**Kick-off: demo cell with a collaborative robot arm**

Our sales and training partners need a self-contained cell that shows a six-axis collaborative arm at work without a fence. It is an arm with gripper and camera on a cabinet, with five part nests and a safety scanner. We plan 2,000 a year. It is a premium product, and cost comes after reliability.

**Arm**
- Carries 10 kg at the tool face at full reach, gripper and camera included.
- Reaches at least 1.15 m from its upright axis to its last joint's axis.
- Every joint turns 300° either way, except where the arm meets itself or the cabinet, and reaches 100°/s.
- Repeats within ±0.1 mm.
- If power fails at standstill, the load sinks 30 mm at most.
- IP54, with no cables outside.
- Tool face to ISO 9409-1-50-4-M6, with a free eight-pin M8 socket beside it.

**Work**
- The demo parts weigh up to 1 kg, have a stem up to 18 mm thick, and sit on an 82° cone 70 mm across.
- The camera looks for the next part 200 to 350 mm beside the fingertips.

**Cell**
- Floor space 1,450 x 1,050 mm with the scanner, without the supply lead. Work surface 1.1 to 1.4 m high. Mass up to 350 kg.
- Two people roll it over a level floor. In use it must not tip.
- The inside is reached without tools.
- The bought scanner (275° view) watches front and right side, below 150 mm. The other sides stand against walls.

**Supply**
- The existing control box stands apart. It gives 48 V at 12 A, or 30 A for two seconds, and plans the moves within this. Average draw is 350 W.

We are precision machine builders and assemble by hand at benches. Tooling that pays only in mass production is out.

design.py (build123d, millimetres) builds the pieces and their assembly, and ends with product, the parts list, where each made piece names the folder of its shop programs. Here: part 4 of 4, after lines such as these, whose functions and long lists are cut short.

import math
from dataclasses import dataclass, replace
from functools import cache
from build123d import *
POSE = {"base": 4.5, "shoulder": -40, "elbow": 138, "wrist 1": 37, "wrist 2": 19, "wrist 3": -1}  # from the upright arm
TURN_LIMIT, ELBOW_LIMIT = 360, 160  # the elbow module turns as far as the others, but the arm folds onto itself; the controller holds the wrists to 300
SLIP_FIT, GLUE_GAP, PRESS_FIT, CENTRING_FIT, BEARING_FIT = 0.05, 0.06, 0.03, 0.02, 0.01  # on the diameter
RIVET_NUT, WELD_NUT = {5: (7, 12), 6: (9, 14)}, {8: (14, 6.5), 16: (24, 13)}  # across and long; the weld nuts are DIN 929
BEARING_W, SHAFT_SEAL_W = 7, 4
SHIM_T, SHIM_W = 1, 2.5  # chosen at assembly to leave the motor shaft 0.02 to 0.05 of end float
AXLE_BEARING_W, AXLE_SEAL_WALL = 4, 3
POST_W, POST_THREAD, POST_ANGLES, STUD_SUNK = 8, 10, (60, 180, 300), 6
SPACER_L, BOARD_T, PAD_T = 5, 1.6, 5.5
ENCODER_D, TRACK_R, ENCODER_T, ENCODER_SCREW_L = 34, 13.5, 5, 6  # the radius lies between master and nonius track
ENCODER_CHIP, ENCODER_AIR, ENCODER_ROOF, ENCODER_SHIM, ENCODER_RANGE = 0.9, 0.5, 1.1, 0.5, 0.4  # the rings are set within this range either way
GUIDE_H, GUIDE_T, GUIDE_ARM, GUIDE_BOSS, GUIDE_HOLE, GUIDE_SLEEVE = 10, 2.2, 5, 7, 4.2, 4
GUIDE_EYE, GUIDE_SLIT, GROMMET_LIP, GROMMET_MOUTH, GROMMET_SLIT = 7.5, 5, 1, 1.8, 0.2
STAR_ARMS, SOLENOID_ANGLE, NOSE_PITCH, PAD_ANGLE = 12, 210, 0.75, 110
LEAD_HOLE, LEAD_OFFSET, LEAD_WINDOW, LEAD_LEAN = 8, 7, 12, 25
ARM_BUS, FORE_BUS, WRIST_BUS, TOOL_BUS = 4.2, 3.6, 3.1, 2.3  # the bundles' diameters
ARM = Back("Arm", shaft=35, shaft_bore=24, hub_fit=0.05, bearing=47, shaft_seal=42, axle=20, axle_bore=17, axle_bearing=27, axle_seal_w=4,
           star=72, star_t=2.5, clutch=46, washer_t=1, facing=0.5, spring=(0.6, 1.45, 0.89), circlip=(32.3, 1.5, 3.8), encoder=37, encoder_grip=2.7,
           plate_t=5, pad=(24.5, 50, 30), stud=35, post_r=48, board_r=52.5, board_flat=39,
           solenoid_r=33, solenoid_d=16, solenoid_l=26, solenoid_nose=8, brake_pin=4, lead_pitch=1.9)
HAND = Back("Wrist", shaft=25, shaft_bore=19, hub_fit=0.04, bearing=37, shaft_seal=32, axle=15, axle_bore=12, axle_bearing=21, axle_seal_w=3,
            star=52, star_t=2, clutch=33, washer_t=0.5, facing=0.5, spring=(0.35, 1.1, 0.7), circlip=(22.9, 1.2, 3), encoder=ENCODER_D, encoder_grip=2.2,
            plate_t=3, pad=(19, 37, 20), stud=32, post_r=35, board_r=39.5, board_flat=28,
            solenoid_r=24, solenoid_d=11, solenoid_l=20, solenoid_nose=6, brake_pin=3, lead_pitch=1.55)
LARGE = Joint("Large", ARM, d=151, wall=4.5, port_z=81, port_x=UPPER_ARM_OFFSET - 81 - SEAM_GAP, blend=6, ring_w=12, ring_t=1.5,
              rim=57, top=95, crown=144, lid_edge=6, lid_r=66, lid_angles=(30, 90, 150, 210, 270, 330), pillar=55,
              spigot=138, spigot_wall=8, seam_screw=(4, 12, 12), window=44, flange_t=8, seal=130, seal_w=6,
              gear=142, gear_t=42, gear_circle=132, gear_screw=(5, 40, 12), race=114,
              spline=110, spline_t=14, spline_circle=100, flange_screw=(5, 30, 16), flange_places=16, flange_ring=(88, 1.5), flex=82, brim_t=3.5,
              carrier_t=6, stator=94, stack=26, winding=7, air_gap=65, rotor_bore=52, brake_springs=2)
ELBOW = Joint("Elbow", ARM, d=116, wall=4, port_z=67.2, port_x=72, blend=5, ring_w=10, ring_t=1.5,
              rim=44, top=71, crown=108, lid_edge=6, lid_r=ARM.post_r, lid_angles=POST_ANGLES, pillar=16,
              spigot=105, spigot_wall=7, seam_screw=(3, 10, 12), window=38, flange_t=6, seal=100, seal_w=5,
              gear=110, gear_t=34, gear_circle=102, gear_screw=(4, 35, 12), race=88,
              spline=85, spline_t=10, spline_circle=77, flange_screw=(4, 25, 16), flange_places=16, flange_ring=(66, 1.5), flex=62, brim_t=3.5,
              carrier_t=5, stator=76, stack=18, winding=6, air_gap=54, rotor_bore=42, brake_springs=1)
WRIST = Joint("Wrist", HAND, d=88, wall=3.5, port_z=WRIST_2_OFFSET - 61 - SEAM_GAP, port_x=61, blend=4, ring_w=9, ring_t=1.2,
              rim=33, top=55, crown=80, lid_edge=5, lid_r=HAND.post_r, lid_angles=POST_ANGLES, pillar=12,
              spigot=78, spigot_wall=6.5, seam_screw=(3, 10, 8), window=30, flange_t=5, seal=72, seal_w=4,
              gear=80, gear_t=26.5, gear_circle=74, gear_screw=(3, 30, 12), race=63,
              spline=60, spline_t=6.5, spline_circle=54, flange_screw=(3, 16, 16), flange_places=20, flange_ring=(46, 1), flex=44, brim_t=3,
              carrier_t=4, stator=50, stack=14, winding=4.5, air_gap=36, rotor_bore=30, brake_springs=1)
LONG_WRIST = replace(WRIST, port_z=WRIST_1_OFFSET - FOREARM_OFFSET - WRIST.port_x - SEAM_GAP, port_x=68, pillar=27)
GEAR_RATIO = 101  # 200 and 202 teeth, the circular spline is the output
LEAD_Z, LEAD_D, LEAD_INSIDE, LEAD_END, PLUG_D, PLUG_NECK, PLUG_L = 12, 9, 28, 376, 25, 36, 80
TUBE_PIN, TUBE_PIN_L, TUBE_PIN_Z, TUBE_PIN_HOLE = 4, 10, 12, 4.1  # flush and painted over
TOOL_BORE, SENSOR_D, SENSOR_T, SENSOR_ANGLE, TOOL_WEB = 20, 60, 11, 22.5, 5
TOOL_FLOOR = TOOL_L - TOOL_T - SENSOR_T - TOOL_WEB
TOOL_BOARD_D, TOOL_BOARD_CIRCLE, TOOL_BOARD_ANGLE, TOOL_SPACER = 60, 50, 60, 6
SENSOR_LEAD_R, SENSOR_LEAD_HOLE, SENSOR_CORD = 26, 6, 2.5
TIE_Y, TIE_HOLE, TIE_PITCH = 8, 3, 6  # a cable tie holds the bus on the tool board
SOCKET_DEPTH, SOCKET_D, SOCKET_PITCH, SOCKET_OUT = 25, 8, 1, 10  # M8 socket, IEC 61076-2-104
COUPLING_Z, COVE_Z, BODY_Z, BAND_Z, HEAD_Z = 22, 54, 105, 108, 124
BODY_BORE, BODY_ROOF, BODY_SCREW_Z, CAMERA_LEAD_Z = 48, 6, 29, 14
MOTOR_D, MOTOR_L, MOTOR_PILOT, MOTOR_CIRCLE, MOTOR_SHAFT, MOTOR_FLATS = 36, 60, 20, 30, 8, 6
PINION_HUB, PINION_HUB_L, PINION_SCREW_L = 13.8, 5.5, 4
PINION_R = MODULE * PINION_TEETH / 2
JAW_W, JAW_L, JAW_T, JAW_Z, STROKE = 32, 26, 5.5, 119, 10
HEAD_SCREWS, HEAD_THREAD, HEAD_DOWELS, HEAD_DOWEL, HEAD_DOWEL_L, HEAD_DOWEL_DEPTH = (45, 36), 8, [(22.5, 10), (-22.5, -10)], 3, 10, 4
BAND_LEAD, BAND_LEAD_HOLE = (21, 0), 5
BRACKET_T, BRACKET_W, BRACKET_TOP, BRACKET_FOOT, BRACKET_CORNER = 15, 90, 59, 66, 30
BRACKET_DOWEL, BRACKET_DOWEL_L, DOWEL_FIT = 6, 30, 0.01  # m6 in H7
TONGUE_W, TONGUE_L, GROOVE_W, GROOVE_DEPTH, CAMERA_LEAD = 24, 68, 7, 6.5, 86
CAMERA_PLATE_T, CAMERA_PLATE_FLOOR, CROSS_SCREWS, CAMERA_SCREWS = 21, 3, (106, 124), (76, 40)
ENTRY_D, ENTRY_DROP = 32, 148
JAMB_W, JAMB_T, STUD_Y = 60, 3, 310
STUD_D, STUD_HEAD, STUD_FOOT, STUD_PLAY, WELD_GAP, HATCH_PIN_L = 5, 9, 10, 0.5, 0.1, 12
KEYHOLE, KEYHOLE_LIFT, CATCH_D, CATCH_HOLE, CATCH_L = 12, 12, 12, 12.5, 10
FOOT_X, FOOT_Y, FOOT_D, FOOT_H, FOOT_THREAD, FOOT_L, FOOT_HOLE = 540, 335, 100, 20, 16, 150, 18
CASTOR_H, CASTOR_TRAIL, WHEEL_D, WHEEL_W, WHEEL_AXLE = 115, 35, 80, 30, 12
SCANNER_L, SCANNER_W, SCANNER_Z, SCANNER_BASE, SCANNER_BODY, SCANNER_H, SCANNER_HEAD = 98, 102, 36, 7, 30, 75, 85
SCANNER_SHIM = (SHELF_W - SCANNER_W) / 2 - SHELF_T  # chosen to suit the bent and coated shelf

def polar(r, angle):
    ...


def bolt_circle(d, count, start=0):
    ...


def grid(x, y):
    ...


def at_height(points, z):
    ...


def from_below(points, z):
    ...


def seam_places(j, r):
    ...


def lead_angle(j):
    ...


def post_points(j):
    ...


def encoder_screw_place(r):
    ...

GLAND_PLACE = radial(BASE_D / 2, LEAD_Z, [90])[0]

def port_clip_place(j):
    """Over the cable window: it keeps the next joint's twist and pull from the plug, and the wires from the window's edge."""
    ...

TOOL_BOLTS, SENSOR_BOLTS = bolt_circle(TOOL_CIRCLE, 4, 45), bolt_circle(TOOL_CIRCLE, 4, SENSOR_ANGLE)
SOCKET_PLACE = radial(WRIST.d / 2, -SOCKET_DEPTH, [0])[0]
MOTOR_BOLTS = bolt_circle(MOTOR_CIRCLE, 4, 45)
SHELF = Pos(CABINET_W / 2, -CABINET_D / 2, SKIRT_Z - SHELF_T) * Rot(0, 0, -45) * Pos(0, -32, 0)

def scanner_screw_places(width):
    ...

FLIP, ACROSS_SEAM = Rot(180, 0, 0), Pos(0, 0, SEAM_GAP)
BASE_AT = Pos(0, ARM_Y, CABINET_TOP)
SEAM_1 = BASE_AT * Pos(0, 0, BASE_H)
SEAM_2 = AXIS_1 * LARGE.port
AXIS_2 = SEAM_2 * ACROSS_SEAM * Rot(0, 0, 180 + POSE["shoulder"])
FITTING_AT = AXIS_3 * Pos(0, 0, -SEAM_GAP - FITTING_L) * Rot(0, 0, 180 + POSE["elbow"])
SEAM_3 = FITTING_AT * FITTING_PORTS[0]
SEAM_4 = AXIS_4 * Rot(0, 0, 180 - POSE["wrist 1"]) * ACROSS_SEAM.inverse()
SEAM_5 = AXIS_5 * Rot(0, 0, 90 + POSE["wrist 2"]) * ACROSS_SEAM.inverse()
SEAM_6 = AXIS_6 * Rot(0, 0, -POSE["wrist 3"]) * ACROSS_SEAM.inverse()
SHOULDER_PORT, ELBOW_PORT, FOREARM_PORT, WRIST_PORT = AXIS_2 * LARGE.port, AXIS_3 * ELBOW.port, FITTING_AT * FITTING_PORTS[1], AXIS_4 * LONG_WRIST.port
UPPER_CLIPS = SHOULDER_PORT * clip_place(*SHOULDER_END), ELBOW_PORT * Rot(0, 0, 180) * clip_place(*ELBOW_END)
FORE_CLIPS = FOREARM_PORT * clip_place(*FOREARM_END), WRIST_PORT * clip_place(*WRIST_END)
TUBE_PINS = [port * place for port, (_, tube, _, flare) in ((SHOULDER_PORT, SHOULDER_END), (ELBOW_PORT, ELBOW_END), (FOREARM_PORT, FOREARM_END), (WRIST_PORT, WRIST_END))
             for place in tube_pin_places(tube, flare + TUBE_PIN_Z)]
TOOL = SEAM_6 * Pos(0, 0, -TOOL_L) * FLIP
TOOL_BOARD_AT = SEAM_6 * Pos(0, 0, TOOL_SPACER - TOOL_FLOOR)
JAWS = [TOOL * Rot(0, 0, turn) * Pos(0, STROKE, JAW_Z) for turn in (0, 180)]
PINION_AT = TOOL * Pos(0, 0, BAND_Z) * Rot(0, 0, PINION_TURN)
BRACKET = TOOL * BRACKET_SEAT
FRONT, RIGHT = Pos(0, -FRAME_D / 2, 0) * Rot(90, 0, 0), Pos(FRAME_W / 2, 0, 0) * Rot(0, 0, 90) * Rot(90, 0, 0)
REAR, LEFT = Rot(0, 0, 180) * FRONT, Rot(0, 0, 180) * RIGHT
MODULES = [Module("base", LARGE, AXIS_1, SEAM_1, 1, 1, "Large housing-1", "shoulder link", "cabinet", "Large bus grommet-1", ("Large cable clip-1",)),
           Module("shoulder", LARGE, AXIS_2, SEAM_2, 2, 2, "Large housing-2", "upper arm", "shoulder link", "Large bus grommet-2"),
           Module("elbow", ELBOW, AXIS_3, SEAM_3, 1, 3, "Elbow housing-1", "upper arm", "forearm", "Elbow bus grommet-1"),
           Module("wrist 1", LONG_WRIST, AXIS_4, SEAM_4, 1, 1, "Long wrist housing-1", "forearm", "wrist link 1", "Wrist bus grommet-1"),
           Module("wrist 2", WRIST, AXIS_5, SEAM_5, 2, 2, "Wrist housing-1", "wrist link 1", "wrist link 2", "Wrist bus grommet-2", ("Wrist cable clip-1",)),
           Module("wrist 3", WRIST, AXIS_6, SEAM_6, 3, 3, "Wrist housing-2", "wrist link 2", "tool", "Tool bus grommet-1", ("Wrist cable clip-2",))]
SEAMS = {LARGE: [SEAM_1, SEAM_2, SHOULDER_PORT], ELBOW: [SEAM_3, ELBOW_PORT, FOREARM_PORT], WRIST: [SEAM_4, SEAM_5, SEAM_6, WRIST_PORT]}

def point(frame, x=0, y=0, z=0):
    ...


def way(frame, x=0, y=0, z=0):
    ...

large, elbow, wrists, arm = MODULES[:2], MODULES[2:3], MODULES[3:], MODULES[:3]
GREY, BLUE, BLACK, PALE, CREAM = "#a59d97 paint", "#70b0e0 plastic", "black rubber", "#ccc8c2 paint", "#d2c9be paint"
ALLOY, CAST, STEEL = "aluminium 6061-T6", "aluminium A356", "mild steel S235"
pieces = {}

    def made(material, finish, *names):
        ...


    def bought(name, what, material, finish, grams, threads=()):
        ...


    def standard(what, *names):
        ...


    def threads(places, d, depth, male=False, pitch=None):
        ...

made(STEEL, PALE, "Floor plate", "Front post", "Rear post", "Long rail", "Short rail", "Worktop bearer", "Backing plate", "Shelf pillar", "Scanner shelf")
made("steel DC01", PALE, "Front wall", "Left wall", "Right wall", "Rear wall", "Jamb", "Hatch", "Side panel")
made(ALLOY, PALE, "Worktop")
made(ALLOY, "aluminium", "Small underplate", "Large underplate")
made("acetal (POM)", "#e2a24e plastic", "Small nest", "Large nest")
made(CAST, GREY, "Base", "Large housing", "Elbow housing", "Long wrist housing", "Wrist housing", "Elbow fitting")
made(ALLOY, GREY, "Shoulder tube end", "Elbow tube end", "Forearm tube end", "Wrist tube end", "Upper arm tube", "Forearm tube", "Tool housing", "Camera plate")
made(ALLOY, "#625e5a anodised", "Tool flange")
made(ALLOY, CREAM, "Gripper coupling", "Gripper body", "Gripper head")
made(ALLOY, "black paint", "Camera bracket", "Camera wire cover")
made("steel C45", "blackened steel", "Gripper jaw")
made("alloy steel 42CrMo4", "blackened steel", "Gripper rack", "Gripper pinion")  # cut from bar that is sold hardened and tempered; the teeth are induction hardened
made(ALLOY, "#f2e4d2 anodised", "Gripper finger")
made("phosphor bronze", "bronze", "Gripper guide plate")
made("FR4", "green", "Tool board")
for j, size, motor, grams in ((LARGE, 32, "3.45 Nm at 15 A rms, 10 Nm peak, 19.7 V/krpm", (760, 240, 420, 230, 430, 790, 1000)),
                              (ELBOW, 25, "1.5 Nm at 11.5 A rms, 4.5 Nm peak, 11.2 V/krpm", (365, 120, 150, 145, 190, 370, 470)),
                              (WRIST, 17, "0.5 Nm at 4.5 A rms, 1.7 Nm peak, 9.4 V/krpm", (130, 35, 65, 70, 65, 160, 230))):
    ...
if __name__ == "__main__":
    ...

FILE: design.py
    # Encoders: with 32 pole pairs the sensors follow 12000 rpm, four times the motors' top speed.
    #   A ring's field is down to 0.5 % or less at the sensor on the board's other face.
    for b, number, axle_number, scale_up in ((ARM, 6807, 6704, 2), (HAND, 6805, 6702, 1)):
        bearing = f"deep groove ball bearing {number}-2RS C3, {b.shaft} x {b.bearing} x {BEARING_W}"
        axle_bearing = f"deep groove ball bearing {axle_number}-2RS, {b.axle} x {b.axle_bearing} x {AXLE_BEARING_W}"
        made("spring steel", "blackened steel", f"{b.name} brake washer")
        made("steel C45", "blackened steel", f"{b.name} brake star")
        made("aluminium 5052-H32", "aluminium", f"{b.name} heat plate")
        made("FR4", "green", f"{b.name} drive board")
        made("PA6", "white plastic", f"{b.name} cable support")
        brake = f"tubular pull solenoid {b.solenoid_d} x {b.solenoid_l}, 12 V {scale_up} W, with spring-loaded locking pin"
        bought(f"{b.name} bearing inner ring", bearing, "steel", "steel", 5 + 3 * scale_up)
        bought(f"{b.name} bearing outer ring", bearing, "steel", "steel", 10 + 4 * scale_up)
        bought(f"{b.name} shaft seal", f"radial lip seal {b.shaft} x {b.shaft_seal} x {SHAFT_SEAL_W} NBR", "rubber NBR", BLACK, 1 + scale_up)
        bought(f"{b.name} motor encoder ring", f"absolute nonius encoder ring {ENCODER_D}, 32 and 31 pole pairs, on a steel cup, bore {b.encoder_seat:g}", "steel", "dark grey plastic", 19 - 4 * scale_up)
        bought(f"{b.name} encoder shim", f"graded shim ring {b.axle_bearing - 2} x {b.hub - 0.5}, {ENCODER_SHIM} mm nominal", "steel", "steel", 0.5 * scale_up)
        bought(f"{b.name} output encoder ring", f"absolute nonius encoder ring {ENCODER_D}, 32 and 31 pole pairs, on a steel set-screw hub, bore {b.axle_seat}",
               "steel", "dark grey plastic", 29 - 4 * scale_up, threads([encoder_screw_place(ENCODER_D / 2)], 3, (ENCODER_D - b.axle_seat) / 2))
        bought(f"{b.name} bearing shim", f"graded shim ring for a {b.bearing} mm bearing, {SHIM_T} mm nominal", "steel", "steel", 1 + scale_up)
        bought(f"{b.name} axle seal", f"radial lip seal {b.axle} x {b.axle_seal} x {b.axle_seal_w} NBR", "rubber NBR", BLACK, scale_up)
        bought(f"{b.name} axle bearing inner ring", axle_bearing, "steel", "steel", 0.5 + scale_up)
        bought(f"{b.name} axle bearing outer ring", axle_bearing, "steel", "steel", 1 + scale_up)
        bought(f"{b.name} brake circlip", f"circlip DIN 471 {b.hub} x {b.circlip[1]}", "spring steel", "blackened steel", 1.9 * scale_up)
        pieces[f"{b.name} brake circlip"]["flexible"] = True
        bought(f"{b.name} support sleeve", f"compression limiter 3.2 x {GUIDE_SLEEVE} x {GUIDE_H}", "steel", "zinc steel", 0.4)
        bought(f"{b.name} brake solenoid", brake, "steel", "zinc steel", 16 * scale_up, threads([Pos()], b.solenoid_nose, b.plate_t, True, NOSE_PITCH))
        bought(f"{b.name} brake pin", brake, "steel", "steel", scale_up)
        bought(f"{b.name} thermal pad", f"self-adhesive thermal gap pad {PAD_T} mm, 3 W/mK", "silicone", "#d08a9a rubber", 6 * scale_up)
        bought(f"{b.name} board spacer", f"spacer 3.2 x 6 x {SPACER_L}", "brass", "brass", 1)
        bought(f"{b.name} cable bush", f"ribbed nylon edge bush for a {b.axle_bore} mm hole", "PA6", "black plastic", 0.3 * scale_up)

    for b, grams in ((ARM, 0.7), (HAND, 0.4)):
        bought(f"{b.name} brake facing", f"organic friction facing for a torque limiter, {b.clutch} x {b.hub + 0.2} x {b.facing}, dry friction 0.35 to 0.45",
               "bakelite", "#6b5138 plastic", grams)
    for name, j in (("Elbow", ELBOW), ("Long wrist", LONG_WRIST), ("Wrist", WRIST)):
        pieces[f"{name} housing"]["threads"] = threads(at_height(post_points(j), j.post_z), 3, POST_THREAD)
        bought(f"{name} pillar", f"hexagon pillar M3 x {j.pillar}, tapped through", "brass", "brass", round(j.pillar / 6), threads([Pos(0, 0, j.pillar)], 3, j.pillar))
    bought("Large pillar", f"hexagon pillar M3 x {LARGE.pillar}, male-female", "steel", "zinc steel", 11, threads([Pos(0, 0, LARGE.pillar)], 3, 7.5) + threads([Pos()], 3, 6, True))
    lead, scanner = "ready-made screened robot lead 6 x AWG20 + 2 x AWG26 with M16 gland and M23 plug", "safety laser scanner 24 V 4 W, 275 degrees, with plug-in lead"
    servo = f"planetary servo gear motor {MOTOR_D} mm, 24 V, 60 rpm unloaded, 4.4 Nm at 1.7 A, 6.3 Nm peak at 2.4 A, with power-off brake, driver and encoder"
    camera = "smart camera 24 V 5 W, RS-485, with lens"
    bought("Base lead gland", lead, "brass", "chrome", 30, threads([Pos()], 16, 8, True))
    bought("Base lead", lead, "PVC", "black plastic", 40)
    bought("Base lead plug", lead, "zinc", "zinc steel", 110)
    bought("Scanner base", scanner, "aluminium", "#e0a020 paint", 250)
    bought("Scanner hood", scanner, "aluminium", "black plastic", 420, threads(scanner_screw_places(SCANNER_W), 5, 9))
    bought("Scanner shim", f"shim washer DIN 988 5 x 10 x {SCANNER_SHIM:g}", "steel", "zinc steel", 0.5)
    bought("Scanner lead", scanner, "PVC", "dark grey plastic", 5)
    bought("Gripper motor", servo, "steel", "steel", 330, threads(at_height(MOTOR_BOLTS, 0), 3, 6))
    bought("Gripper motor shaft", servo, "steel", "steel", 10)
    bought("Camera", camera, "aluminium", "#4ccbbd paint", 560, threads(from_below(grid(*CAMERA_SCREWS), 0), 4, 11))
    bought("Lens ring", camera, "aluminium", "#77706a paint", 30)
    bought("Light band", "LED status band 24 V 1 W", "PC", "#8fd070 plastic", 7)
    bought("Force sensor", "six-axis force-torque sensor 100 N 10 Nm, 3.3 V SPI", "aluminium", "aluminium", 95,
           threads(at_height(SENSOR_BOLTS + [(x, -y) for x, y in SENSOR_BOLTS], SENSOR_T), 4, SENSOR_T))
    bought("Tool socket", "M8 panel socket, 8 pins, with leads", "brass", "zinc steel", 7, threads([Pos()], SOCKET_D, 7, True, SOCKET_PITCH))
    bought("Tool grommet", f"split sealing grommet for a {TOOL_BORE} mm hole", "rubber NBR", BLACK, 2)
    castor = f"swivel castor, {WHEEL_D} mm polyurethane wheel, 200 kg"
    bought("Castor fork", castor, "steel", "zinc steel", 750)
    bought("Castor wheel", castor, "PA6", "dark grey plastic", 170)
    bought("Levelling foot", f"levelling foot {FOOT_D}, M{FOOT_THREAD} x {FOOT_L} with spanner flats and hexagon socket", "steel", "zinc steel", 520,
           threads([Pos(0, 0, FOOT_H + FOOT_L)], FOOT_THREAD, FOOT_L, True, 2))
    for name, d, pitch, grams in (("Foot weld nut", FOOT_THREAD, 2, 29), ("Earth nut", 8, None, 5)):
        bought(name, f"hexagon weld nut DIN 929 M{d}", STEEL, PALE, grams, threads([FLIP], d, WELD_NUT[d][1], pitch=pitch))
    for name, d in (("Post rivet nut", 5), ("Bearer rivet nut", 6)):
        bought(name, f"knurled blind rivet nut M{d}, flush head", "steel", "zinc steel", d - 3, threads([Pos()], d, RIVET_NUT[d][1]))
    for name, bundle in (("Large", ARM_BUS), ("Upper arm", ARM_BUS), ("Forearm", FORE_BUS), ("Wrist", WRIST_BUS)):
        bought(f"{name} cable clip", f"self-adhesive cable clip for a {bundle} mm bundle", "PA6", "white plastic", 1)
    for name, bundle in (("Large", ARM_BUS), ("Elbow", FORE_BUS), ("Wrist", WRIST_BUS), ("Tool", TOOL_BUS)):
        bought(f"{name} bus grommet", f"split grommet for a {GUIDE_EYE} mm hole and a {bundle} mm bundle", "rubber EPDM", BLACK, 0.2)
    bought("Entry grommet", f"open grommet {ENTRY_D}", "rubber EPDM", BLACK, 3)
    bought("Hatch pin", f"weld pin {STUD_D} x {HATCH_PIN_L}, unplated", STEEL, PALE, 2)
    bought("Hatch catch", f"neodymium pot magnet {CATCH_D} with a collar, 20 N", "steel", "zinc steel", 11)
    bought("Panel stud", f"headed weld stud {STUD_D}, head {STUD_HEAD}, foot {STUD_FOOT}, for a keyhole in {JAMB_T} mm plate, unplated", STEEL, PALE, 2.7)
    bought("Tube pin", f"solid dowel pin {TUBE_PIN} x {TUBE_PIN_L}, {PRESS_FIT} oversize", "stainless steel 304", GREY, 1)
    bought("Bracket dowel", f"dowel with pulling thread ISO 8735 {BRACKET_DOWEL} m6 x {BRACKET_DOWEL_L}", "steel", "blackened steel", 6)
    bought("Tool board spacer", f"spacer 3.2 x 6 x {TOOL_SPACER}", "brass", "brass", 1)
    standard("ISO4762 M3x30", "Large board screw")
    standard(f"ROD M3x{ARM.stud}", "Elbow board screw")
    standard(f"ROD M3x{HAND.stud}", "Wrist board screw")
    standard(f"ISO4026 M3x{PINION_SCREW_L}", "Pinion screw")
    standard("ISO7380 M5x16", "Rear wall screw")
    standard("ISO7380 M5x12", "Scanner screw")
    standard(f"ISO4026 M3x{ENCODER_SCREW_L}", "Arm encoder screw", "Wrist encoder screw")
    standard(f"ORING {SENSOR_D}x{SENSOR_CORD}", "Sensor O-ring")
    standard("ISO7089 M8", "Base washer")
    standard("ISO7380 M8x16", "Earth bolt", "Shelf screw")
    standard(f"ISO4032 M{FOOT_THREAD}", "Foot lock nut")
    standard("ISO4762 M8x16", "Castor screw")
    standard("ISO4762 M8x45", "Base bolt")
    standard("ISO10642 M6x25", "Underplate screw")
    standard("ISO10642 M6x30", "Worktop screw")
    standard("ISO10642 M3x10", "Gripper body screw", "Gripper motor screw")
    standard("ISO4762 M3x12", "Tool board screw", "Rack screw")
    standard("ISO4762 M3x20", "Gripper head screw")
    standard("ISO4762 M4x12", "Sensor screw", "Tool flange screw")
    standard("ISO4762 M4x16", "Nest screw", "Bracket screw", "Finger screw")
    standard("ISO4762 M4x20", "Camera plate screw")
    standard("ISO4762 M4x25", "Camera screw")
    standard("ISO4762 M6x16", "Coupling screw")
    standard(f"ISO2338 {HEAD_DOWEL}x{HEAD_DOWEL_L}", "Gripper head dowel")
    standard("ISO2338 4x24", "Nest dowel")
    standard("ISO2338 8x24", "Base pin")
    standard("ISO2338 8x35", "Nest pin")
    standard("ISO2338 6x14", "Tool pin")

    # ---- Bodies and joins; every screw, stud, pillar and solenoid of arm and tooling goes in with medium threadlocker
    def each(name, count, first=1):
        return [f"{name}-{k}" for k in range(first, first + count)]

    def seam_pieces(j, k):
        count = j.seam_screw[2]
        return [f"{j.name} key pin-{k}", f"{j.name} flat ring-{k}", *each(f"{j.name} seam screw", count, (k - 1) * count + 1)]

    bodies = {
        "cabinet": ["Floor plate-1"],
        "shoulder link": seam_pieces(LARGE, 2),
        "upper arm": ["Upper arm tube-1", "Shoulder tube end-1", "Elbow tube end-1", *each("Upper arm cable clip", 2), *each("Tube pin", 4),
                      *seam_pieces(LARGE, 3), *seam_pieces(ELBOW, 2)],
        "forearm": ["Forearm tube-1", "Elbow fitting-1", "Forearm tube end-1", "Wrist tube end-1", *each("Forearm cable clip", 2), *each("Tube pin", 4, 5),
                    *seam_pieces(ELBOW, 1), *seam_pieces(ELBOW, 3), *seam_pieces(WRIST, 4)],
        "wrist link 1": seam_pieces(WRIST, 1),
        "wrist link 2": seam_pieces(WRIST, 2),
        "tool": ["Tool housing-1", "Tool socket-1", "Force sensor-1", "Tool flange-1", "Tool board-1", "Tool pin-1", "Gripper coupling-1", "Gripper body-1",
                 "Gripper motor-1", "Light band-1", "Gripper head-1", "Camera bracket-1", "Camera plate-1", "Camera-1", "Lens ring-1", "Sensor O-ring-1", "Tool grommet-1",
                 "Gripper guide plate-1", "Bracket dowel-1", "Camera wire cover-1", *each("Gripper head dowel", 2), *seam_pieces(WRIST, 3),
                 *(copy for name in ("Sensor screw", "Tool flange screw", "Tool board spacer", "Tool board screw", "Coupling screw", "Gripper motor screw",
                                     "Gripper head screw", "Camera screw") for copy in each(name, 4)),
                 *each("Gripper body screw", 2), *each("Bracket screw", 2), *each("Camera plate screw", 2)],
        "pinion": ["Gripper pinion-1", "Gripper motor shaft-1", "Pinion screw-1"],
        **{f"jaw {k}": [f"Gripper jaw-{k}", f"Gripper rack-{k}", f"Gripper finger-{k}", *each("Rack screw", 2, 2 * k - 1), *each("Finger screw", 2, 2 * k - 1)] for k in (1, 2)},
    }
    posts = each("Front post", 2) + each("Rear post", 2)
    welds = [*((post, "Floor plate-1") for post in posts),  # MAG fillets; the walls are stitched from inside
             *((f"Long rail-{k + 1}", posts[k % 2 * 2 + side]) for k in range(4) for side in (0, 1)),
             *((f"Short rail-{k + 1}", posts[k % 2 + end]) for k in range(4) for end in (0, 2)),
             *((bearer, rail) for bearer in each("Short rail", 2, 5) + each("Worktop bearer", 2) for rail in each("Long rail", 2, 3)),
             *(("Backing plate-1", rail) for rail in each("Short rail", 2, 5)),
             ("Jamb-1", "Front post-2"), ("Jamb-2", "Rear post-2"), ("Earth nut-1", "Front wall-1"),
             *((copy, "Floor plate-1") for copy in each("Foot weld nut", 4) + each("Shelf pillar", 2) + each("Long rail", 2) + each("Short rail", 2)),
             *(("Front wall-1", post) for post in posts[:2]), *(("Left wall-1", post) for post in posts[::2]), *(("Right wall-1", post) for post in posts[1::2])]
    nests, underplates = each("Small nest", 3) + each("Large nest", 2), each("Small underplate", 3) + each("Large underplate", 2)
    joins = [*([a, b, "weld"] for a, b in welds),
             *(["Hatch-1", stud, "weld"] for stud in each("Hatch pin", 4)),  # plug welds, ground flush before coating
             *(["Side panel-1", stud, "weld"] for stud in each("Panel stud", 6)),
             *([stud, f"Jamb-{k % 2 + 1}", "rests"] for k, stud in enumerate(each("Panel stud", 6))),
             *(join for k in (1, 2) for join in ([f"Hatch catch-{k}", f"Jamb-{k}", "glue"], ["Hatch-1", f"Hatch catch-{k}", "magnet"])),
             *([key, "Upper arm tube-1" if k < 4 else "Forearm tube-1", "press"] for k, key in enumerate(each("Tube pin", 8))),
             *([key, f"{end} tube end-1", "glue"] for k, end in enumerate(("Shoulder", "Elbow", "Forearm", "Wrist")) for key in each("Tube pin", 2, 2 * k + 1)),
             *([dowel, "Gripper body-1", "press"] for dowel in each("Gripper head dowel", 2)), ["Bracket dowel-1", "Camera bracket-1", "press"],
             *([dowel, underplates[k // 2], "press"] for k, dowel in enumerate(each("Nest dowel", 10))),
             *([a, b, "press"] for a, b in zip(each("Nest pin", 5), underplates)),
             *([nut, f"Rear post-{1 + (k < 4)}", "crimp"] for k, nut in enumerate(each("Post rivet nut", 8))),
             *([nut, f"Worktop bearer-{1 + k // 4}", "crimp"] for k, nut in enumerate(each("Bearer rivet nut", 8))),
             *([dowel, "Worktop-1", "press"] for dowel in each("Base pin", 2)),
             *([other, f"{end} tube end-1", "glue"] for tube, ends in (("Upper arm", ("Shoulder", "Elbow")), ("Forearm", ("Forearm", "Wrist")))
               for k, end in enumerate(ends, 1) for other in (f"{tube} tube-1", f"{tube} cable clip-{k}")),
             ["Large key pin-3", "Shoulder tube end-1", "press"], ["Elbow key pin-2", "Elbow tube end-1", "press"],
             ["Elbow key pin-3", "Forearm tube end-1", "press"], ["Wrist key pin-4", "Wrist tube end-1", "press"],
             ["Sensor O-ring-1", "Tool housing-1", "press"], ["Tool pin-1", "Gripper coupling-1", "press"],
             ["Camera wire cover-1", "Camera bracket-1", "glue"]]
    for m in MODULES:
        outer, inner = m.all("bearing outer ring"), m.all("bearing inner ring")
        bodies[m.housing_body] += [m.housing, m.grommet, *m.port_clips, *outer, *m.all(
            "stator", "bearing carrier", "carrier O-ring", "flexspline", "outer race", "output seal", "gear screw", "lid", "lid gasket", "lid screw", "pillar", "board screw",
            "shaft seal", "heat plate", "brake solenoid", "drive board", "cable support", "thermal pad", "board spacer", "support sleeve", "bearing shim")]
        bodies[m.output_body] += m.all("output flange", "circular spline", "inner race", "hollow axle", "slide ring", "flange screw", "output encoder ring",
                                       "encoder screw", "cable bush", "axle liner", "flange O-ring", "axle bearing inner ring")
        bodies[f"{m.axis} brake pin"] = m.all("brake pin")
        bodies[f"{m.axis} rotor"] = m.all("motor shaft", "rotor", "wave generator", "brake star", "brake washer", "brake spring", "brake circlip",
                                          "brake facing", "encoder shim", "motor encoder ring", "axle seal", "axle bearing outer ring") + inner
        joins += [[m["stator"], m.housing, "glue"], [m["rotor"], m["motor shaft"], "glue"], *([clip, m.housing, "glue"] for clip in m.port_clips),
                  [m["thermal pad"], m["heat plate"], "glue"], [m["brake circlip"], m["motor shaft"], "snap"],
                  *([facing, washer, "glue"] for facing, washer in zip(m.all("brake facing"), m.all("brake washer"))),
                  *([copy, m["motor shaft"], "press"] for copy in m.all("wave generator", "motor encoder ring", "axle seal", "axle bearing outer ring") + inner),
                  [outer[1], m["bearing carrier"], "press"], [m["axle bearing inner ring"], m["hollow axle"], "press"],  # push fits
                  [outer[0], m.housing, "press"], [m["shaft seal"], m["bearing carrier"], "press"], [m["lid gasket"], m.housing, "glue"],
                  [m["output seal"], m.housing, "press"], [m["hollow axle"], m["output flange"], "press"], [m["cable bush"], m["hollow axle"], "press"],
                  [m["axle liner"], m["hollow axle"], "press"], [f"{m.j.name} key pin-{m.number}", m["output flange"], "press"]]

    # ---- Joints and drives: (rated Nm, peak Nm, degrees a second). The motors' rated torque at 76 % efficiency, and the controller's limit.
    # The gears bear 281, 140 and 39 Nm on average, and 433, 204 and 54 Nm at their repeated peak.
    RATINGS = {"Large": (264, 330, 120), "Elbow": (115, 150, 180), "Wrist": (38, 54, 180)}
    SENSE = {"base": 1, "shoulder": 1, "elbow": 1, "wrist 1": -1, "wrist 2": 1, "wrist 3": -1}
    joints, couples, drives, stops = [], [], [], []
    for m in MODULES:
        housing_moves, limit = m in large, ELBOW_LIMIT if m.j is ELBOW else TURN_LIMIT
        on, moves = (m.output_body, m.housing_body) if housing_moves else (m.housing_body, m.output_body)
        line = {"type": "hinge", "at": point(m.at, z=m.j.port_z), "axis": way(m.at, z=SENSE[m.axis])}
        joints += [{"name": m.axis, "on": on, "moves": moves, "range": [-limit - POSE[m.axis], limit - POSE[m.axis]], **line},
                   {"name": f"{m.axis} rotor", "on": m.housing_body, "moves": f"{m.axis} rotor", **line},
                   {"name": f"{m.axis} brake", "type": "slide", "on": m.housing_body, "moves": f"{m.axis} brake pin", "at": point(m.places("brake pin")[0]),
                    "axis": way(m.at, z=-1), "range": [0, m.j.back.brake_stroke],
                    "holds_by": m.all("brake solenoid", "brake pin")}]  # the coil holds it in, the unit's spring holds it out
        stops += [{"joint": f"{m.axis} brake", "at": at, "between": m.all("brake pin", "brake solenoid")} for at in (0, m.j.back.brake_stroke)]
        couples.append({"follows": f"{m.axis} rotor", "drive": m.axis, "ratio": -GEAR_RATIO if housing_moves else GEAR_RATIO,
                        "between": [m["wave generator"], m["circular spline"]], "unit": True})
        drives.append({"joint": m.axis, "by": m.all("stator", "rotor"), **dict(zip(("rated", "peak", "speed"), RATINGS[m.j.name])), "brake": True})
    joints += [{"name": "grip", "type": "slide", "on": "tool", "moves": "jaw 1", "at": point(JAWS[0]), "axis": way(TOOL, y=-1), "range": [0, STROKE]},
               {"name": "second jaw", "type": "slide", "on": "tool", "moves": "jaw 2", "at": point(JAWS[1]), "axis": way(TOOL, y=1), "range": [0, STROKE]},
               {"name": "pinion", "type": "hinge", "on": "tool", "moves": "pinion", "at": point(PINION_AT), "axis": way(TOOL, z=-1)}]
    couples += [{"follows": "pinion", "drive": "grip", "ratio": math.degrees(1 / PINION_R), "between": ["Gripper pinion-1", "Gripper rack-1"]},
                {"follows": "second jaw", "drive": "pinion", "ratio": math.radians(PINION_R), "between": ["Gripper rack-2", "Gripper pinion-1"]}]
    # The pinion gives each rack 275 N, 394 N peak; the ratings are what the guides (friction 0.15) leave of that at the fingertips.
    # The motor gives 3.82 Nm an ampere, of which its gear passes 70 %; its brake keeps the grip without current.
    drives.append({"joint": "grip", "by": ["Gripper motor-1", "Gripper motor shaft-1"], "rated": 140, "peak": 200, "speed": 50, "brake": True})

    stops += [{"joint": joint, "at": at, "between": pair} for k, joint in ((1, "grip"), (2, "second jaw"))
              for at, pair in ((0, [f"Gripper rack-{k}", "Gripper head-1"]), (STROKE, [f"Gripper jaw-{k}", f"Gripper jaw-{3 - k}"]))]

    # ---- Order of assembly
    def put(copies, frame=None, travel=30, x=0, y=0, z=0):
        step = {"put": [copies] if isinstance(copies, str) else list(copies)}
        return step | ({"from": way(frame, x, y, z), "travel": travel} if frame is not None else {})

    def close_seam(j, k, travel=14):
        _, ring, *screws = seam_pieces(j, k)
        return [*(put(screw, SEAMS[j][k - 1] * place, travel, z=1) for screw, place in zip(screws, seam_places(j, j.seat_r))),
                {"put": [ring], "in_place": "opened"}]  # a closed band, parked on the housing and then stretched over the screws

    def build_module(m):
        j, name, out = m.j, m.axis, m.seam * ACROSS_SEAM
        front, back = (lambda copies: put(copies, m.at, j.lid_z, z=-1)), (lambda copies: put(copies, m.at, 80, z=1))
        rear_bearing, front_bearing = zip(m.all("bearing outer ring"), m.all("bearing inner ring"))
        studs_first, washers, facings = j is not LARGE, m.all("brake washer"), m.all("brake facing")
        return [{"group": f"{name} shaft", "steps": [put(m["motor shaft"]), back(m["rotor"]), front(m["axle seal"])]},
                {"group": f"{name} carrier", "steps": [put(m["bearing carrier"]), back(m["shaft seal"]), back(m["bearing shim"]), back(front_bearing),
                                                       back(m["carrier O-ring"])]},
                {"group": f"{name} output", "steps": [put(m["output flange"]), back(m["hollow axle"]), put(m["cable bush"], out, z=-1),
                                                      put(m["axle liner"], out, j.lid_z, z=1), back(m["flange O-ring"]), put(f"{j.name} key pin-{m.number}", out, x=1)]},
                {"group": f"{name} encoder", "steps": [put(m["output encoder ring"]), put(m["encoder screw"], out, 10, x=-1)]},
                {"group": f"{name} module", "steps": [
                    put(m.housing), front(rear_bearing), front(m["stator"]), front(f"@{name} shaft"), front(f"@{name} carrier"),
                    front(m.all("flexspline", "outer race", "inner race", "circular spline")), front(m.all("gear screw")),
                    front(m["wave generator"]),  # into the toothed mouth, turned as it goes, while an anvil backs the shaft
                    front(m["output seal"]), front(m["slide ring"]), front(f"@{name} output"), front(m.all("flange screw")),
                    back(m.all("axle bearing outer ring", "axle bearing inner ring")),
                    *map(back, [washers[0], facings[0], m["brake star"], facings[1], washers[1], *m.all("brake spring", "brake circlip")]),
                    *[back(m.all("board screw"))] * studs_first, back(m["heat plate"]), back(m.all("brake solenoid", "brake pin")),
                    back(m.all("thermal pad", "board spacer")), back(m["encoder shim"]), back(m["motor encoder ring"]),
                    back(m["drive board"]), back(f"@{name} encoder"), back(m["cable support"]),
                    back(m.all("support sleeve")), *[back(m.all("board screw"))] * (not studs_first), *map(back, m.port_clips), back(m.all("pillar"))]}]

    def build_tube(name, first_pin, *ends):
        steps = [put(f"{name} tube-1")]
        for k, (end, port, clip, key) in enumerate(ends, 1):
            steps += [put(end, port, 50, z=-1), {"put": [f"{name} cable clip-{k}"], "path": [way(clip, y=-10), way(clip, z=-80)]}, put(key, port, x=1)]
        steps += [put(f"Tube pin-{k}", TUBE_PINS[k - 1], 15, z=1) for k in range(first_pin, first_pin + 4)]
        return {"group": f"{name.lower()} tube", "steps": steps}

    ROOM = Pos()
    from_above, from_under = (lambda copies: put(copies, ROOM, 60, z=1)), (lambda copies: put(copies, ROOM, 25, z=-1))
    order = [
        put("Floor plate-1"), from_above(posts), from_above(each("Long rail", 2)), from_above(each("Short rail", 2)), from_above(each("Long rail", 2, 3)),
        from_above(each("Short rail", 4, 3) + each("Worktop bearer", 2)), from_above("Backing plate-1"), put(each("Jamb", 2), RIGHT, z=1),
        put("Left wall-1", LEFT, z=1), put("Right wall-1", RIGHT, z=1), put("Front wall-1", FRONT, z=1),
        put("Earth nut-1", FRONT, 16, z=-1), from_under(each("Foot weld nut", 4) + each("Shelf pillar", 2)),  # the weldment is now drilled for worktop and base, and coated
        put(each("Post rivet nut", 8), REAR, z=1), from_above(each("Bearer rivet nut", 8)), put("Earth bolt-1", FRONT, z=1),
        from_under("Scanner shelf-1"), from_under(each("Shelf screw", 2)), put(each("Levelling foot", 4), ROOM, FOOT_L / 2, z=-1), from_above(each("Foot lock nut", 4)),
        *(from_under([f"Castor fork-{k}", f"Castor wheel-{k}"]) for k in range(1, 5)), from_under(each("Castor screw", 16)),
        {"group": "hatch", "steps": [put("Hatch-1"), put(each("Hatch pin", 4), RIGHT, z=1), put("Entry grommet-1", RIGHT, z=1)]},
        {"group": "side panel", "steps": [put("Side panel-1"), put(each("Panel stud", 6), RIGHT, z=-1)]},
        put(each("Hatch catch", 2), RIGHT, 15, z=-1), {"put": ["@side panel"], "path": [way(RIGHT, y=KEYHOLE_LIFT), way(RIGHT, z=40)]}, put("@hatch", RIGHT, z=1),
        from_above("Worktop-1"), from_above(each("Worktop screw", 8)), put(each("Rear wall", 2), REAR, z=1), put(each("Rear wall screw", 8), REAR, z=1),
        from_above(underplates), from_above(each("Underplate screw", 10) + each("Nest dowel", 10) + each("Nest pin", 5)), from_above(nests), from_above(each("Nest screw", 15)),
        put(["Scanner base-1", "Scanner hood-1"], SHELF, 60, z=1), put(each("Scanner shim", 4), SHELF, 40, z=1), put("Scanner lead-1", SHELF, y=1),
        put(each("Scanner screw", 2), SHELF, y=1), put(each("Scanner screw", 2, 3), SHELF, y=-1),
        from_above(each("Base pin", 2)), from_above("Base-1"), from_above(each("Base washer", 4)), from_above(each("Base bolt", 4)),
        put(["Base lead gland-1", "Base lead-1", "Base lead plug-1"], ROOM, 50, y=1),
        *(step for m in MODULES for step in build_module(m)),
        build_tube("Upper arm", 1, ("Shoulder tube end-1", SHOULDER_PORT, UPPER_CLIPS[0], "Large key pin-3"), ("Elbow tube end-1", ELBOW_PORT, UPPER_CLIPS[1], "Elbow key pin-2")),
        build_tube("Forearm", 5, ("Forearm tube end-1", FOREARM_PORT, FORE_CLIPS[0], "Elbow key pin-3"), ("Wrist tube end-1", WRIST_PORT, FORE_CLIPS[1], "Wrist key pin-4")),
        {"group": "tool end", "steps": [
            put("Tool housing-1"), put("Force sensor-1", TOOL, z=1), put(each("Sensor screw", 4), TOOL, 40, z=-1), put("Sensor O-ring-1", TOOL, z=1),
            put("Tool flange-1", TOOL, z=1), put(each("Tool flange screw", 4), TOOL, z=1), put("Tool socket-1", TOOL, x=1), put(each("Tool board spacer", 4), TOOL, 40, z=-1),
            put("Tool board-1", TOOL, 40, z=-1), put(each("Tool board screw", 4), TOOL, 40, z=-1)]},
        put("@base module", SEAM_1, z=1), *close_seam(LARGE, 1), put("@shoulder module", SEAM_2, z=1), *close_seam(LARGE, 2),
        put("@upper arm tube", SHOULDER_PORT, z=1), *close_seam(LARGE, 3), put("@elbow module", ELBOW_PORT, z=-1), *close_seam(ELBOW, 2),
        {"group": "forearm", "steps": [put("Elbow fitting-1"), put("@forearm tube", FOREARM_PORT, z=1), *close_seam(ELBOW, 3)]},
        put("@forearm", SEAM_3, z=-1), *close_seam(ELBOW, 1, 110),
        put("@wrist 1 module", WRIST_PORT, z=-1), *close_seam(WRIST, 4), put("@wrist 2 module", SEAM_4, z=-1), *close_seam(WRIST, 1),
        put("@wrist 3 module", SEAM_5, z=-1), *close_seam(WRIST, 2), put("@tool end", SEAM_6, z=-1), *close_seam(WRIST, 3),
        {"group": "coupling", "steps": [put("Gripper coupling-1"), put("Tool pin-1", TOOL, z=-1)]},
        {"group": "jaws", "steps": [put("Gripper head-1"), put(each("Gripper rack", 2), TOOL, z=-1), put(each("Gripper jaw", 2), TOOL, z=1), put(each("Rack screw", 4), TOOL, z=-1)]},
        {"group": "gripper drive", "steps": [put(["Gripper motor-1", "Gripper motor shaft-1"]), put("Gripper pinion-1", TOOL, z=1), put("Pinion screw-1", PINION_AT, 10, x=1)]},
        {"group": "gripper", "steps": [
            put("Gripper body-1"), put("@gripper drive", TOOL, 100, z=-1), put(each("Gripper motor screw", 4), TOOL, z=1),
            put(each("Gripper head dowel", 2), TOOL, z=1), put("Gripper guide plate-1", TOOL, z=1),
            put("Light band-1", TOOL, z=1), put("@jaws", TOOL, z=1), put(each("Gripper head screw", 4), TOOL, z=1),
            put(each("Gripper finger", 2), TOOL, z=1), put(each("Finger screw", 4), TOOL, z=1)]},
        {"group": "camera", "steps": [put("Camera bracket-1"), put("Camera plate-1", BRACKET, z=-1), put(each("Camera plate screw", 2), BRACKET, y=1),
                                      put(["Camera-1", "Lens ring-1"], BRACKET, z=1), put(each("Camera screw", 4), BRACKET, z=-1)]},
        put("Tool grommet-1", TOOL, z=1), put("@coupling", TOOL, z=1), put(each("Coupling screw", 4), TOOL, 50, z=1), put("@camera", TOOL, 60, z=1), put("@gripper", TOOL, 60, z=1),
        put("Gripper body screw-1", TOOL, 12, x=1), put("Gripper body screw-2", TOOL, 12, x=-1), put("Bracket dowel-1", BRACKET, 35, x=1),
        put("Bracket screw-1", TOOL, y=1), put("Bracket screw-2", TOOL, y=-1),
        put("Camera wire cover-1", BRACKET, z=1),  # after silicone has filled the coupling's hole round the wires
        *(put(m.grommet, m.at, 8, z=1) for m in MODULES),  # closed round the laid wires, and pushed down into the eye
        *(put(m.all(role), m.at, 80, z=1) for m in MODULES for role in ("lid gasket", "lid", "lid screw")),
    ]

    # ---- Wiring
    # Rails: 48 V, 12 A (30 A for two seconds, longer than a lift at full speed lasts) from the control box, which has the mains fuse, trips above this,
    #   plans the moves within it and within 8 A for wrists and tool, and takes the braking energy. It comes through the base lead and is passed
    #   from board to board with a twisted RS-485 pair, which the tool board terminates. Wherever the wires get thinner, a fuse stands ahead of them:
    #   base lead to elbow: three AWG20 a pole bear 16 A, behind the 12 A trip;
    #   elbow to wrist 3: two AWG20 (10.7 A), then two AWG22 (8 A), behind the elbow board's slow 8 A fuse; each wrist branches off through its own 5 A;
    #   wrist 3 to tool: AWG24 (3.8 A), behind the last wrist board's 2 A fuse.
    #   Each drive board makes 12 V for gates and brake, 5 V and 3.3 V; the tool board makes 24 V, 3.5 A and 3.3 V.
    # Each joint: the motor on the board's bridge (J3), the brake solenoid on its switch (J4), both encoder rings read by sensors on the board.
    # Tool board: M8 socket (J2, behind a resetting fuse), force sensor (J3), and through the flange (J4) the gripper, behind 3 A,
    #   and light band and camera, behind a resetting 0.5 A. The gripper's plugs are PHD and PA (3 A).
    # Motors: 15, 11.5 and 4.5 A rated, 19, 15 and 6.4 A at the joints' peak torque; plugs MR30 (15 A, 30 A peak) and, in the wrists, VH (10 A).
    # Bus plugs: Nano-Fit, 6 A a pin; with eight pins (12.8 over the corners) they pass the arm's bushes, with six (10.7) the wrists'.
    # Stop: at the pendant's button the control box halts the arm and cuts the 48 V, and all six brake pins drop; the scanner halts it under power.
    def socket(m, ref, **more):
        return {"board": m["drive board"], "ref": ref, **more}

    def leads(copy, frame, pitch, by="lead"):
        """A unit's own wires, which leave along the frame's z in a row along its y."""
        return {"on": copy, "by": by, "at": point(frame), "out": way(frame, z=1), "row": way(frame, y=1), "pitch": pitch}

    def pin_to_pin(a, b, nets, colours, size, amps, first=1):
        return [[net, f"{a}.{first + k}", f"{b}.{k + 1}", f"{size} {colour}", amps] for k, (net, colour) in enumerate(zip(nets.split(), colours.split()))]

    def over_board(j):
        """The gap between the board's flat and the wall, and the height to which wires arch under the lid."""
        return (j.back.board_flat + j.d / 2 - j.wall) / 2, min(j.lid_z - 8, j.board_z + 34)

    def through_window(m):
        j, (gap, top) = m.j, over_board(m.j)
        return [point(m.at, *p) for p in ((j.back.board_flat, -15, top), (gap - 2, -11, top - 10), (gap, -7, j.board_z), (j.d / 2 - 3, -3, j.port_z + 4))]

    def up_axle(m):
        """From the output flange up the hollow axle, along which the wires take the joint's turn."""
        return [point(m.at), point(m.at, z=m.j.port_z), "eye"]

    def from_eye(m, length, x=-1):
        return ["eye", length, point(m.at, x, -0.6 * m.j.back.solenoid_r, over_board(m.j)[1] - 2), "axle"]

    def eye(m):
        return {"eye": {"by": m.grommet, "at": point(m.eye), "along": way(m.eye, z=1), "after": m.grommet}}

    def port_clip(m):
        return {"clip": {"by": m.port_clips[0], "at": point(m.at * port_clip_place(m.j)), "along": way(m.at, z=-1)}}

    def clips(tube, places):
        return {name: {"by": f"{tube} cable clip-{k + 1}", "at": point(places[k]), "along": way(places[k], z=1)} for k, name in enumerate(("lower", "upper"))}

    def bus_plug(m, ref, **more):
        return socket(m, ref, keyed="black housing at the axle, natural at the port, each with its own key", **more)

    def bus(name, after, plus, count, gauge, amps, ends, holds, *runs):
        """Fine-stranded wires that lie loose, so that they glide on each other as a joint turns; only the data pair is twisted."""
        a, b = ends
        cores = [*[(plus, gauge, "red", amps / count)] * count, ("BUS_A", 26, "white", 0.05), *[("GND", gauge, "black", amps / count)] * count, ("BUS_B", 26, "blue", 0.05)]
        wires = [[net, f"{a}.{k}", f"{b}.{k}", f"AWG{size} PTFE flex {colour}", current] for k, (net, size, colour, current) in enumerate(cores, 1)]
        return {"name": name, "after": after, "ends": ends, "holds": holds, "runs": list(runs), "wires": wires}

    base, shoulder, elbow_joint, wrist_1, wrist_2, wrist_3 = MODULES
    lead_end = BASE_AT * GLAND_PLACE * Pos(0, 0, -LEAD_INSIDE) * FLIP
    inlet = leads("Base lead-1", lead_end, 2) | {"pins": {str(k): point(lead_end, x, y) for k, (x, y) in enumerate(bolt_circle(LEAD_D / 2, 8), 1)}}
    tool_plug = {"board": "Tool board-1", "ref": "J1", "after": "Tool board screw-1"}
    tool_tie = {"tie": "Tool board-1", "at": point(TOOL_BOARD_AT, 0, TIE_Y, BOARD_T + 2), "along": way(TOOL_BOARD_AT, y=-1), "after": "Tool board screw-1"}
    shoulder_tie = {"tie": shoulder.all("pillar")[-1], "at": point(AXIS_2, 57, -27, 130), "along": way(AXIS_2, z=-1), "after": "@upper arm tube"}
    harnesses = [
        bus("Base bus", "@base module", "+48V", 3, 20, 12, {"lead": inlet, "axle": bus_plug(base, "J1")}, eye(base),
            ["lead", 277, point(BASE_AT, 0, 15, 35), *up_axle(base)], from_eye(base, 55)),
        bus("Shoulder bus", "@shoulder module", "+48V", 3, 20, 12, {"port": bus_plug(base, "J2"), "axle": bus_plug(shoulder, "J1")}, port_clip(base) | eye(shoulder),
            ["port", 51, "clip", 242, *up_axle(shoulder)], from_eye(shoulder, 55)),
        bus("Upper arm bus", "Elbow key pin-2", "+48V", 3, 20, 12,
            {"shoulder": bus_plug(shoulder, "J2", after="@upper arm tube"), "elbow": bus_plug(elbow_joint, "J2", after="@elbow module")},
            {"tie": shoulder_tie} | clips("Upper arm", UPPER_CLIPS),
            ["shoulder", 44, "tie", 130, through_window(shoulder)[-1], "lower"], {"via": ["lower", 388, "upper"], "cover": "ties"},
            ["elbow", 142, *through_window(elbow_joint), "upper"]),
        bus("Forearm bus", "Wrist key pin-4", "FEED", 2, 20, 8,
            {"axle": socket(elbow_joint, "J5", after="@forearm"), "port": bus_plug(wrist_1, "J2", after="@wrist 1 module")},
            eye(elbow_joint) | clips("Forearm", FORE_CLIPS),
            ["port", 135, *through_window(wrist_1), "upper"], {"via": ["upper", 380, "lower"], "cover": "ties"},
            ["lower", 277, point(FITTING_AT, 20, 8, 15), *up_axle(elbow_joint)], from_eye(elbow_joint, 55, 3)),
        bus("Wrist 1 bus", "@wrist 2 module", "FEED", 2, 22, 8, {"axle": bus_plug(wrist_1, "J1"), "port": bus_plug(wrist_2, "J2")}, port_clip(wrist_2) | eye(wrist_1),
            ["port", 28, "clip", 170, *up_axle(wrist_1)], from_eye(wrist_1, 55)),
        bus("Wrist 2 bus", "@wrist 3 module", "FEED", 2, 22, 5, {"axle": bus_plug(wrist_2, "J1"), "port": bus_plug(wrist_3, "J2")}, port_clip(wrist_3) | eye(wrist_2),
            ["port", 28, "clip", 170, *up_axle(wrist_2)], from_eye(wrist_2, 39)),
        bus("Wrist 3 bus", "@tool end", "TOOL_FEED>+48V", 1, 24, 1.8, {"axle": socket(wrist_3, "J5"), "tool": tool_plug}, {"tie": tool_tie} | eye(wrist_3),
            ["tool", 8.3, "tie", 130, *up_axle(wrist_3)], from_eye(wrist_3, 42, 3))]
    for m, (size, amps, motor_lead, brake_lead) in zip(MODULES, [("AWG16", 15, 130, 50)] * 2 + [("AWG18", 11.5, 120, 50)] + [("AWG22", 4.5, 95, 36)] * 3):
        j, b, (gap, top) = m.j, m.j.back, over_board(WRIST if m.j is LONG_WRIST else m.j)
        winding = m.at * Rot(0, 0, lead_angle(j)) * Pos(j.lead_r, 0, j.lead_z) * Rot(0, LEAD_LEAN, 0)
        coil = m.at * Pos(*polar(b.solenoid_r, SOLENOID_ANGLE), j.post_z + b.plate_t + b.solenoid_l)
        path = [point(m.at, *p) for p in ((gap - 2, 9, j.board_z), (gap - 2, 9, j.guide_z), (b.board_flat / 2, 0.55 * b.solenoid_r, top - 1), (0, 0.9 * b.solenoid_r, top + 1))]
        harnesses += [{"name": f"{m.axis.capitalize()} motor", "after": m["pillar"], "ends": {"stator": leads(m["stator"], winding, b.lead_pitch), "board": socket(m, "J3", fitted_in_place=True)},
                       "runs": [["stator", motor_lead, *path, "board"]], "wires": pin_to_pin("stator", "board", "U V W", "brown black grey", f"{size} PTFE", amps)},
                      {"name": f"{m.axis.capitalize()} brake", "after": m["pillar"], "ends": {"coil": leads(m["brake solenoid"], coil, 2), "board": socket(m, "J4")},
                       "runs": [["coil", brake_lead, "board"]], "wires": pin_to_pin("coil", "board", "+12V BRAKE", "red black", "AWG26 PTFE", 0.2)}]

    sensor_face, socket_back = SEAM_6 * Pos(-SENSOR_LEAD_R, 0, -TOOL_FLOOR - TOOL_WEB), SEAM_6 * SOCKET_PLACE * Pos(0, 0, -7) * FLIP
    harnesses += [
        {"name": "Force sensor", "after": "Tool board screw-1", "ends": {"sensor": leads("Force sensor-1", sensor_face, 0.75), "board": {"board": "Tool board-1", "ref": "J3", "fitted_in_place": True}},
         "runs": [["sensor", 38, "board"]], "wires": pin_to_pin("sensor", "board", "+3V3 GND SCK MISO MOSI CS_FORCE", "red black white green yellow blue", "AWG30 PTFE", 0.05)},
        {"name": "Tool socket", "after": "Tool board screw-1", "ends": {"socket": leads("Tool socket-1", socket_back, 0.8), "board": {"board": "Tool board-1", "ref": "J2", "fitted_in_place": True}},
         "runs": [["socket", 50, point(SEAM_6, 30, -3, -15), point(SEAM_6, 20, -14, -8), "board"]],
         "wires": pin_to_pin("socket", "board", "TOOL_A TOOL_B IN2 IN1 SOCKET_24V OUT2 OUT1 GND", "white brown green yellow grey pink blue red", "AWG28 PTFE", 0.6)}]
    feed = {"name": "Tool feed", "after": "Coupling screw-1", "ends": {"board": {"board": "Tool board-1", "ref": "J4", "after": "Tool board-1"}},
            "holds": {"fork": {"by": "Tool grommet-1", "at": point(TOOL, z=-5.5), "along": way(TOOL, z=1)}}, "runs": [["board", 19, "fork"]], "wires": []}
    # The gripper's and the light band's leads are long enough to be plugged with the gripper held 45 mm off; the slack curls up in the coupling.
    data, data_colours = " GND TOOL_A TOOL_B", "red black white blue"
    for name, after, unit, start, pair, path, lengths, first, nets, colours, amps in (
            ("Gripper", "@gripper", "Gripper motor-1", TOOL * Pos(0, 10, BODY_Z - BODY_ROOF - MOTOR_L) * FLIP, TOOL * Pos(0, -13, 22) * Rot(0, 90, 0), [], (52, 55), 1, "GRIP_24V" + data, data_colours, 1.7),
            ("Light", "@gripper", "Light band-1", TOOL * Pos(*BAND_LEAD, BODY_Z) * FLIP, TOOL * Pos(12, 0, 24), [point(TOOL, *BAND_LEAD, 50)], (52, 115), 5, "AUX_24V OUT3", "red green", 0.05),
            ("Camera", "@camera", "Camera-1", BRACKET * Pos(-CAMERA_LEAD, 0, CAMERA_PLATE_T - CAMERA_PLATE_FLOOR - BRACKET_T / 2) * FLIP,
             TOOL * Pos(-13, 0, CAMERA_LEAD_Z) * Rot(0, -90, 0), [point(BRACKET, -70, 0, 4), point(BRACKET, -45, 0, 4)], (24, 75), 7, "AUX_24V" + data, data_colours, 0.2)):
        series, size = ("JST PA", "AWG24 PTFE") if name == "Gripper" else ("PicoBlade", "AWG28 PTFE")
        plug, key = {"by": f"{series} {len(nets.split())}", "body": "tool", "at": point(pair), "row": way(pair, y=1)}, name.lower()
        feed["ends"][key] = plug | {"out": way(pair, z=-1), "mates": f"{name}.plug"}
        feed["runs"].append(["fork", lengths[0], key])
        feed["wires"] += pin_to_pin("board", key, nets, colours, size, amps, first)
        harnesses.append({"name": name, "after": after, "ends": {"unit": leads(unit, start, 1), "plug": plug | {"out": way(pair, z=1), "mates": f"Tool feed.{key}"}},
                          "runs": [["unit", lengths[1], *path, "plug"]], "wires": pin_to_pin("unit", "plug", nets, colours, size, amps)})
    harnesses.append(feed)

    def go(seconds, *angles):
        return {"move": {m.axis: angle for m, angle in zip(MODULES, angles)}, "seconds": seconds}

    over_pick, pick = (-27.1, 44.9, -22.6, 112.7, -19, -111.6), (-27.1, 54.7, -15.7, 96, -19, -111.6)
    over_place, place = (-113.9, 51, -29.7, 113.8, -19, -198.4), (-113.9, 59.9, -23.2, 98.3, -19, -198.4)
    present = (-70, 44, -34, 115, 41, -150)
    show = [go(1.6, *over_pick), go(0.6, *pick), {"move": {"grip": STROKE}, "seconds": 0.3}, go(0.5, *over_pick),
            go(0.8, *present), go(0.8, *over_place), go(0.6, *place), {"move": {"grip": 0}, "seconds": 0.3}, go(0.5, *over_place), go(1.8, 0, 0, 0, 0, 0, 0)]

    product = {
        "name": "Cobot demo cell",
        "yearly": 2000,
        "pieces": pieces, "bodies": bodies, "joins": joins, "joints": joints, "couples": couples, "stops": stops, "drives": drives,
        "tools": [{"on": "Tool flange-1", "at": point(TOOL), "payload_kg": 10}],  # gripper and camera count toward it
        "harnesses": harnesses, "order": order,
        "show": show,
        "spec": {"grams": 300000, "volts": 48, "watts": 350},
    }
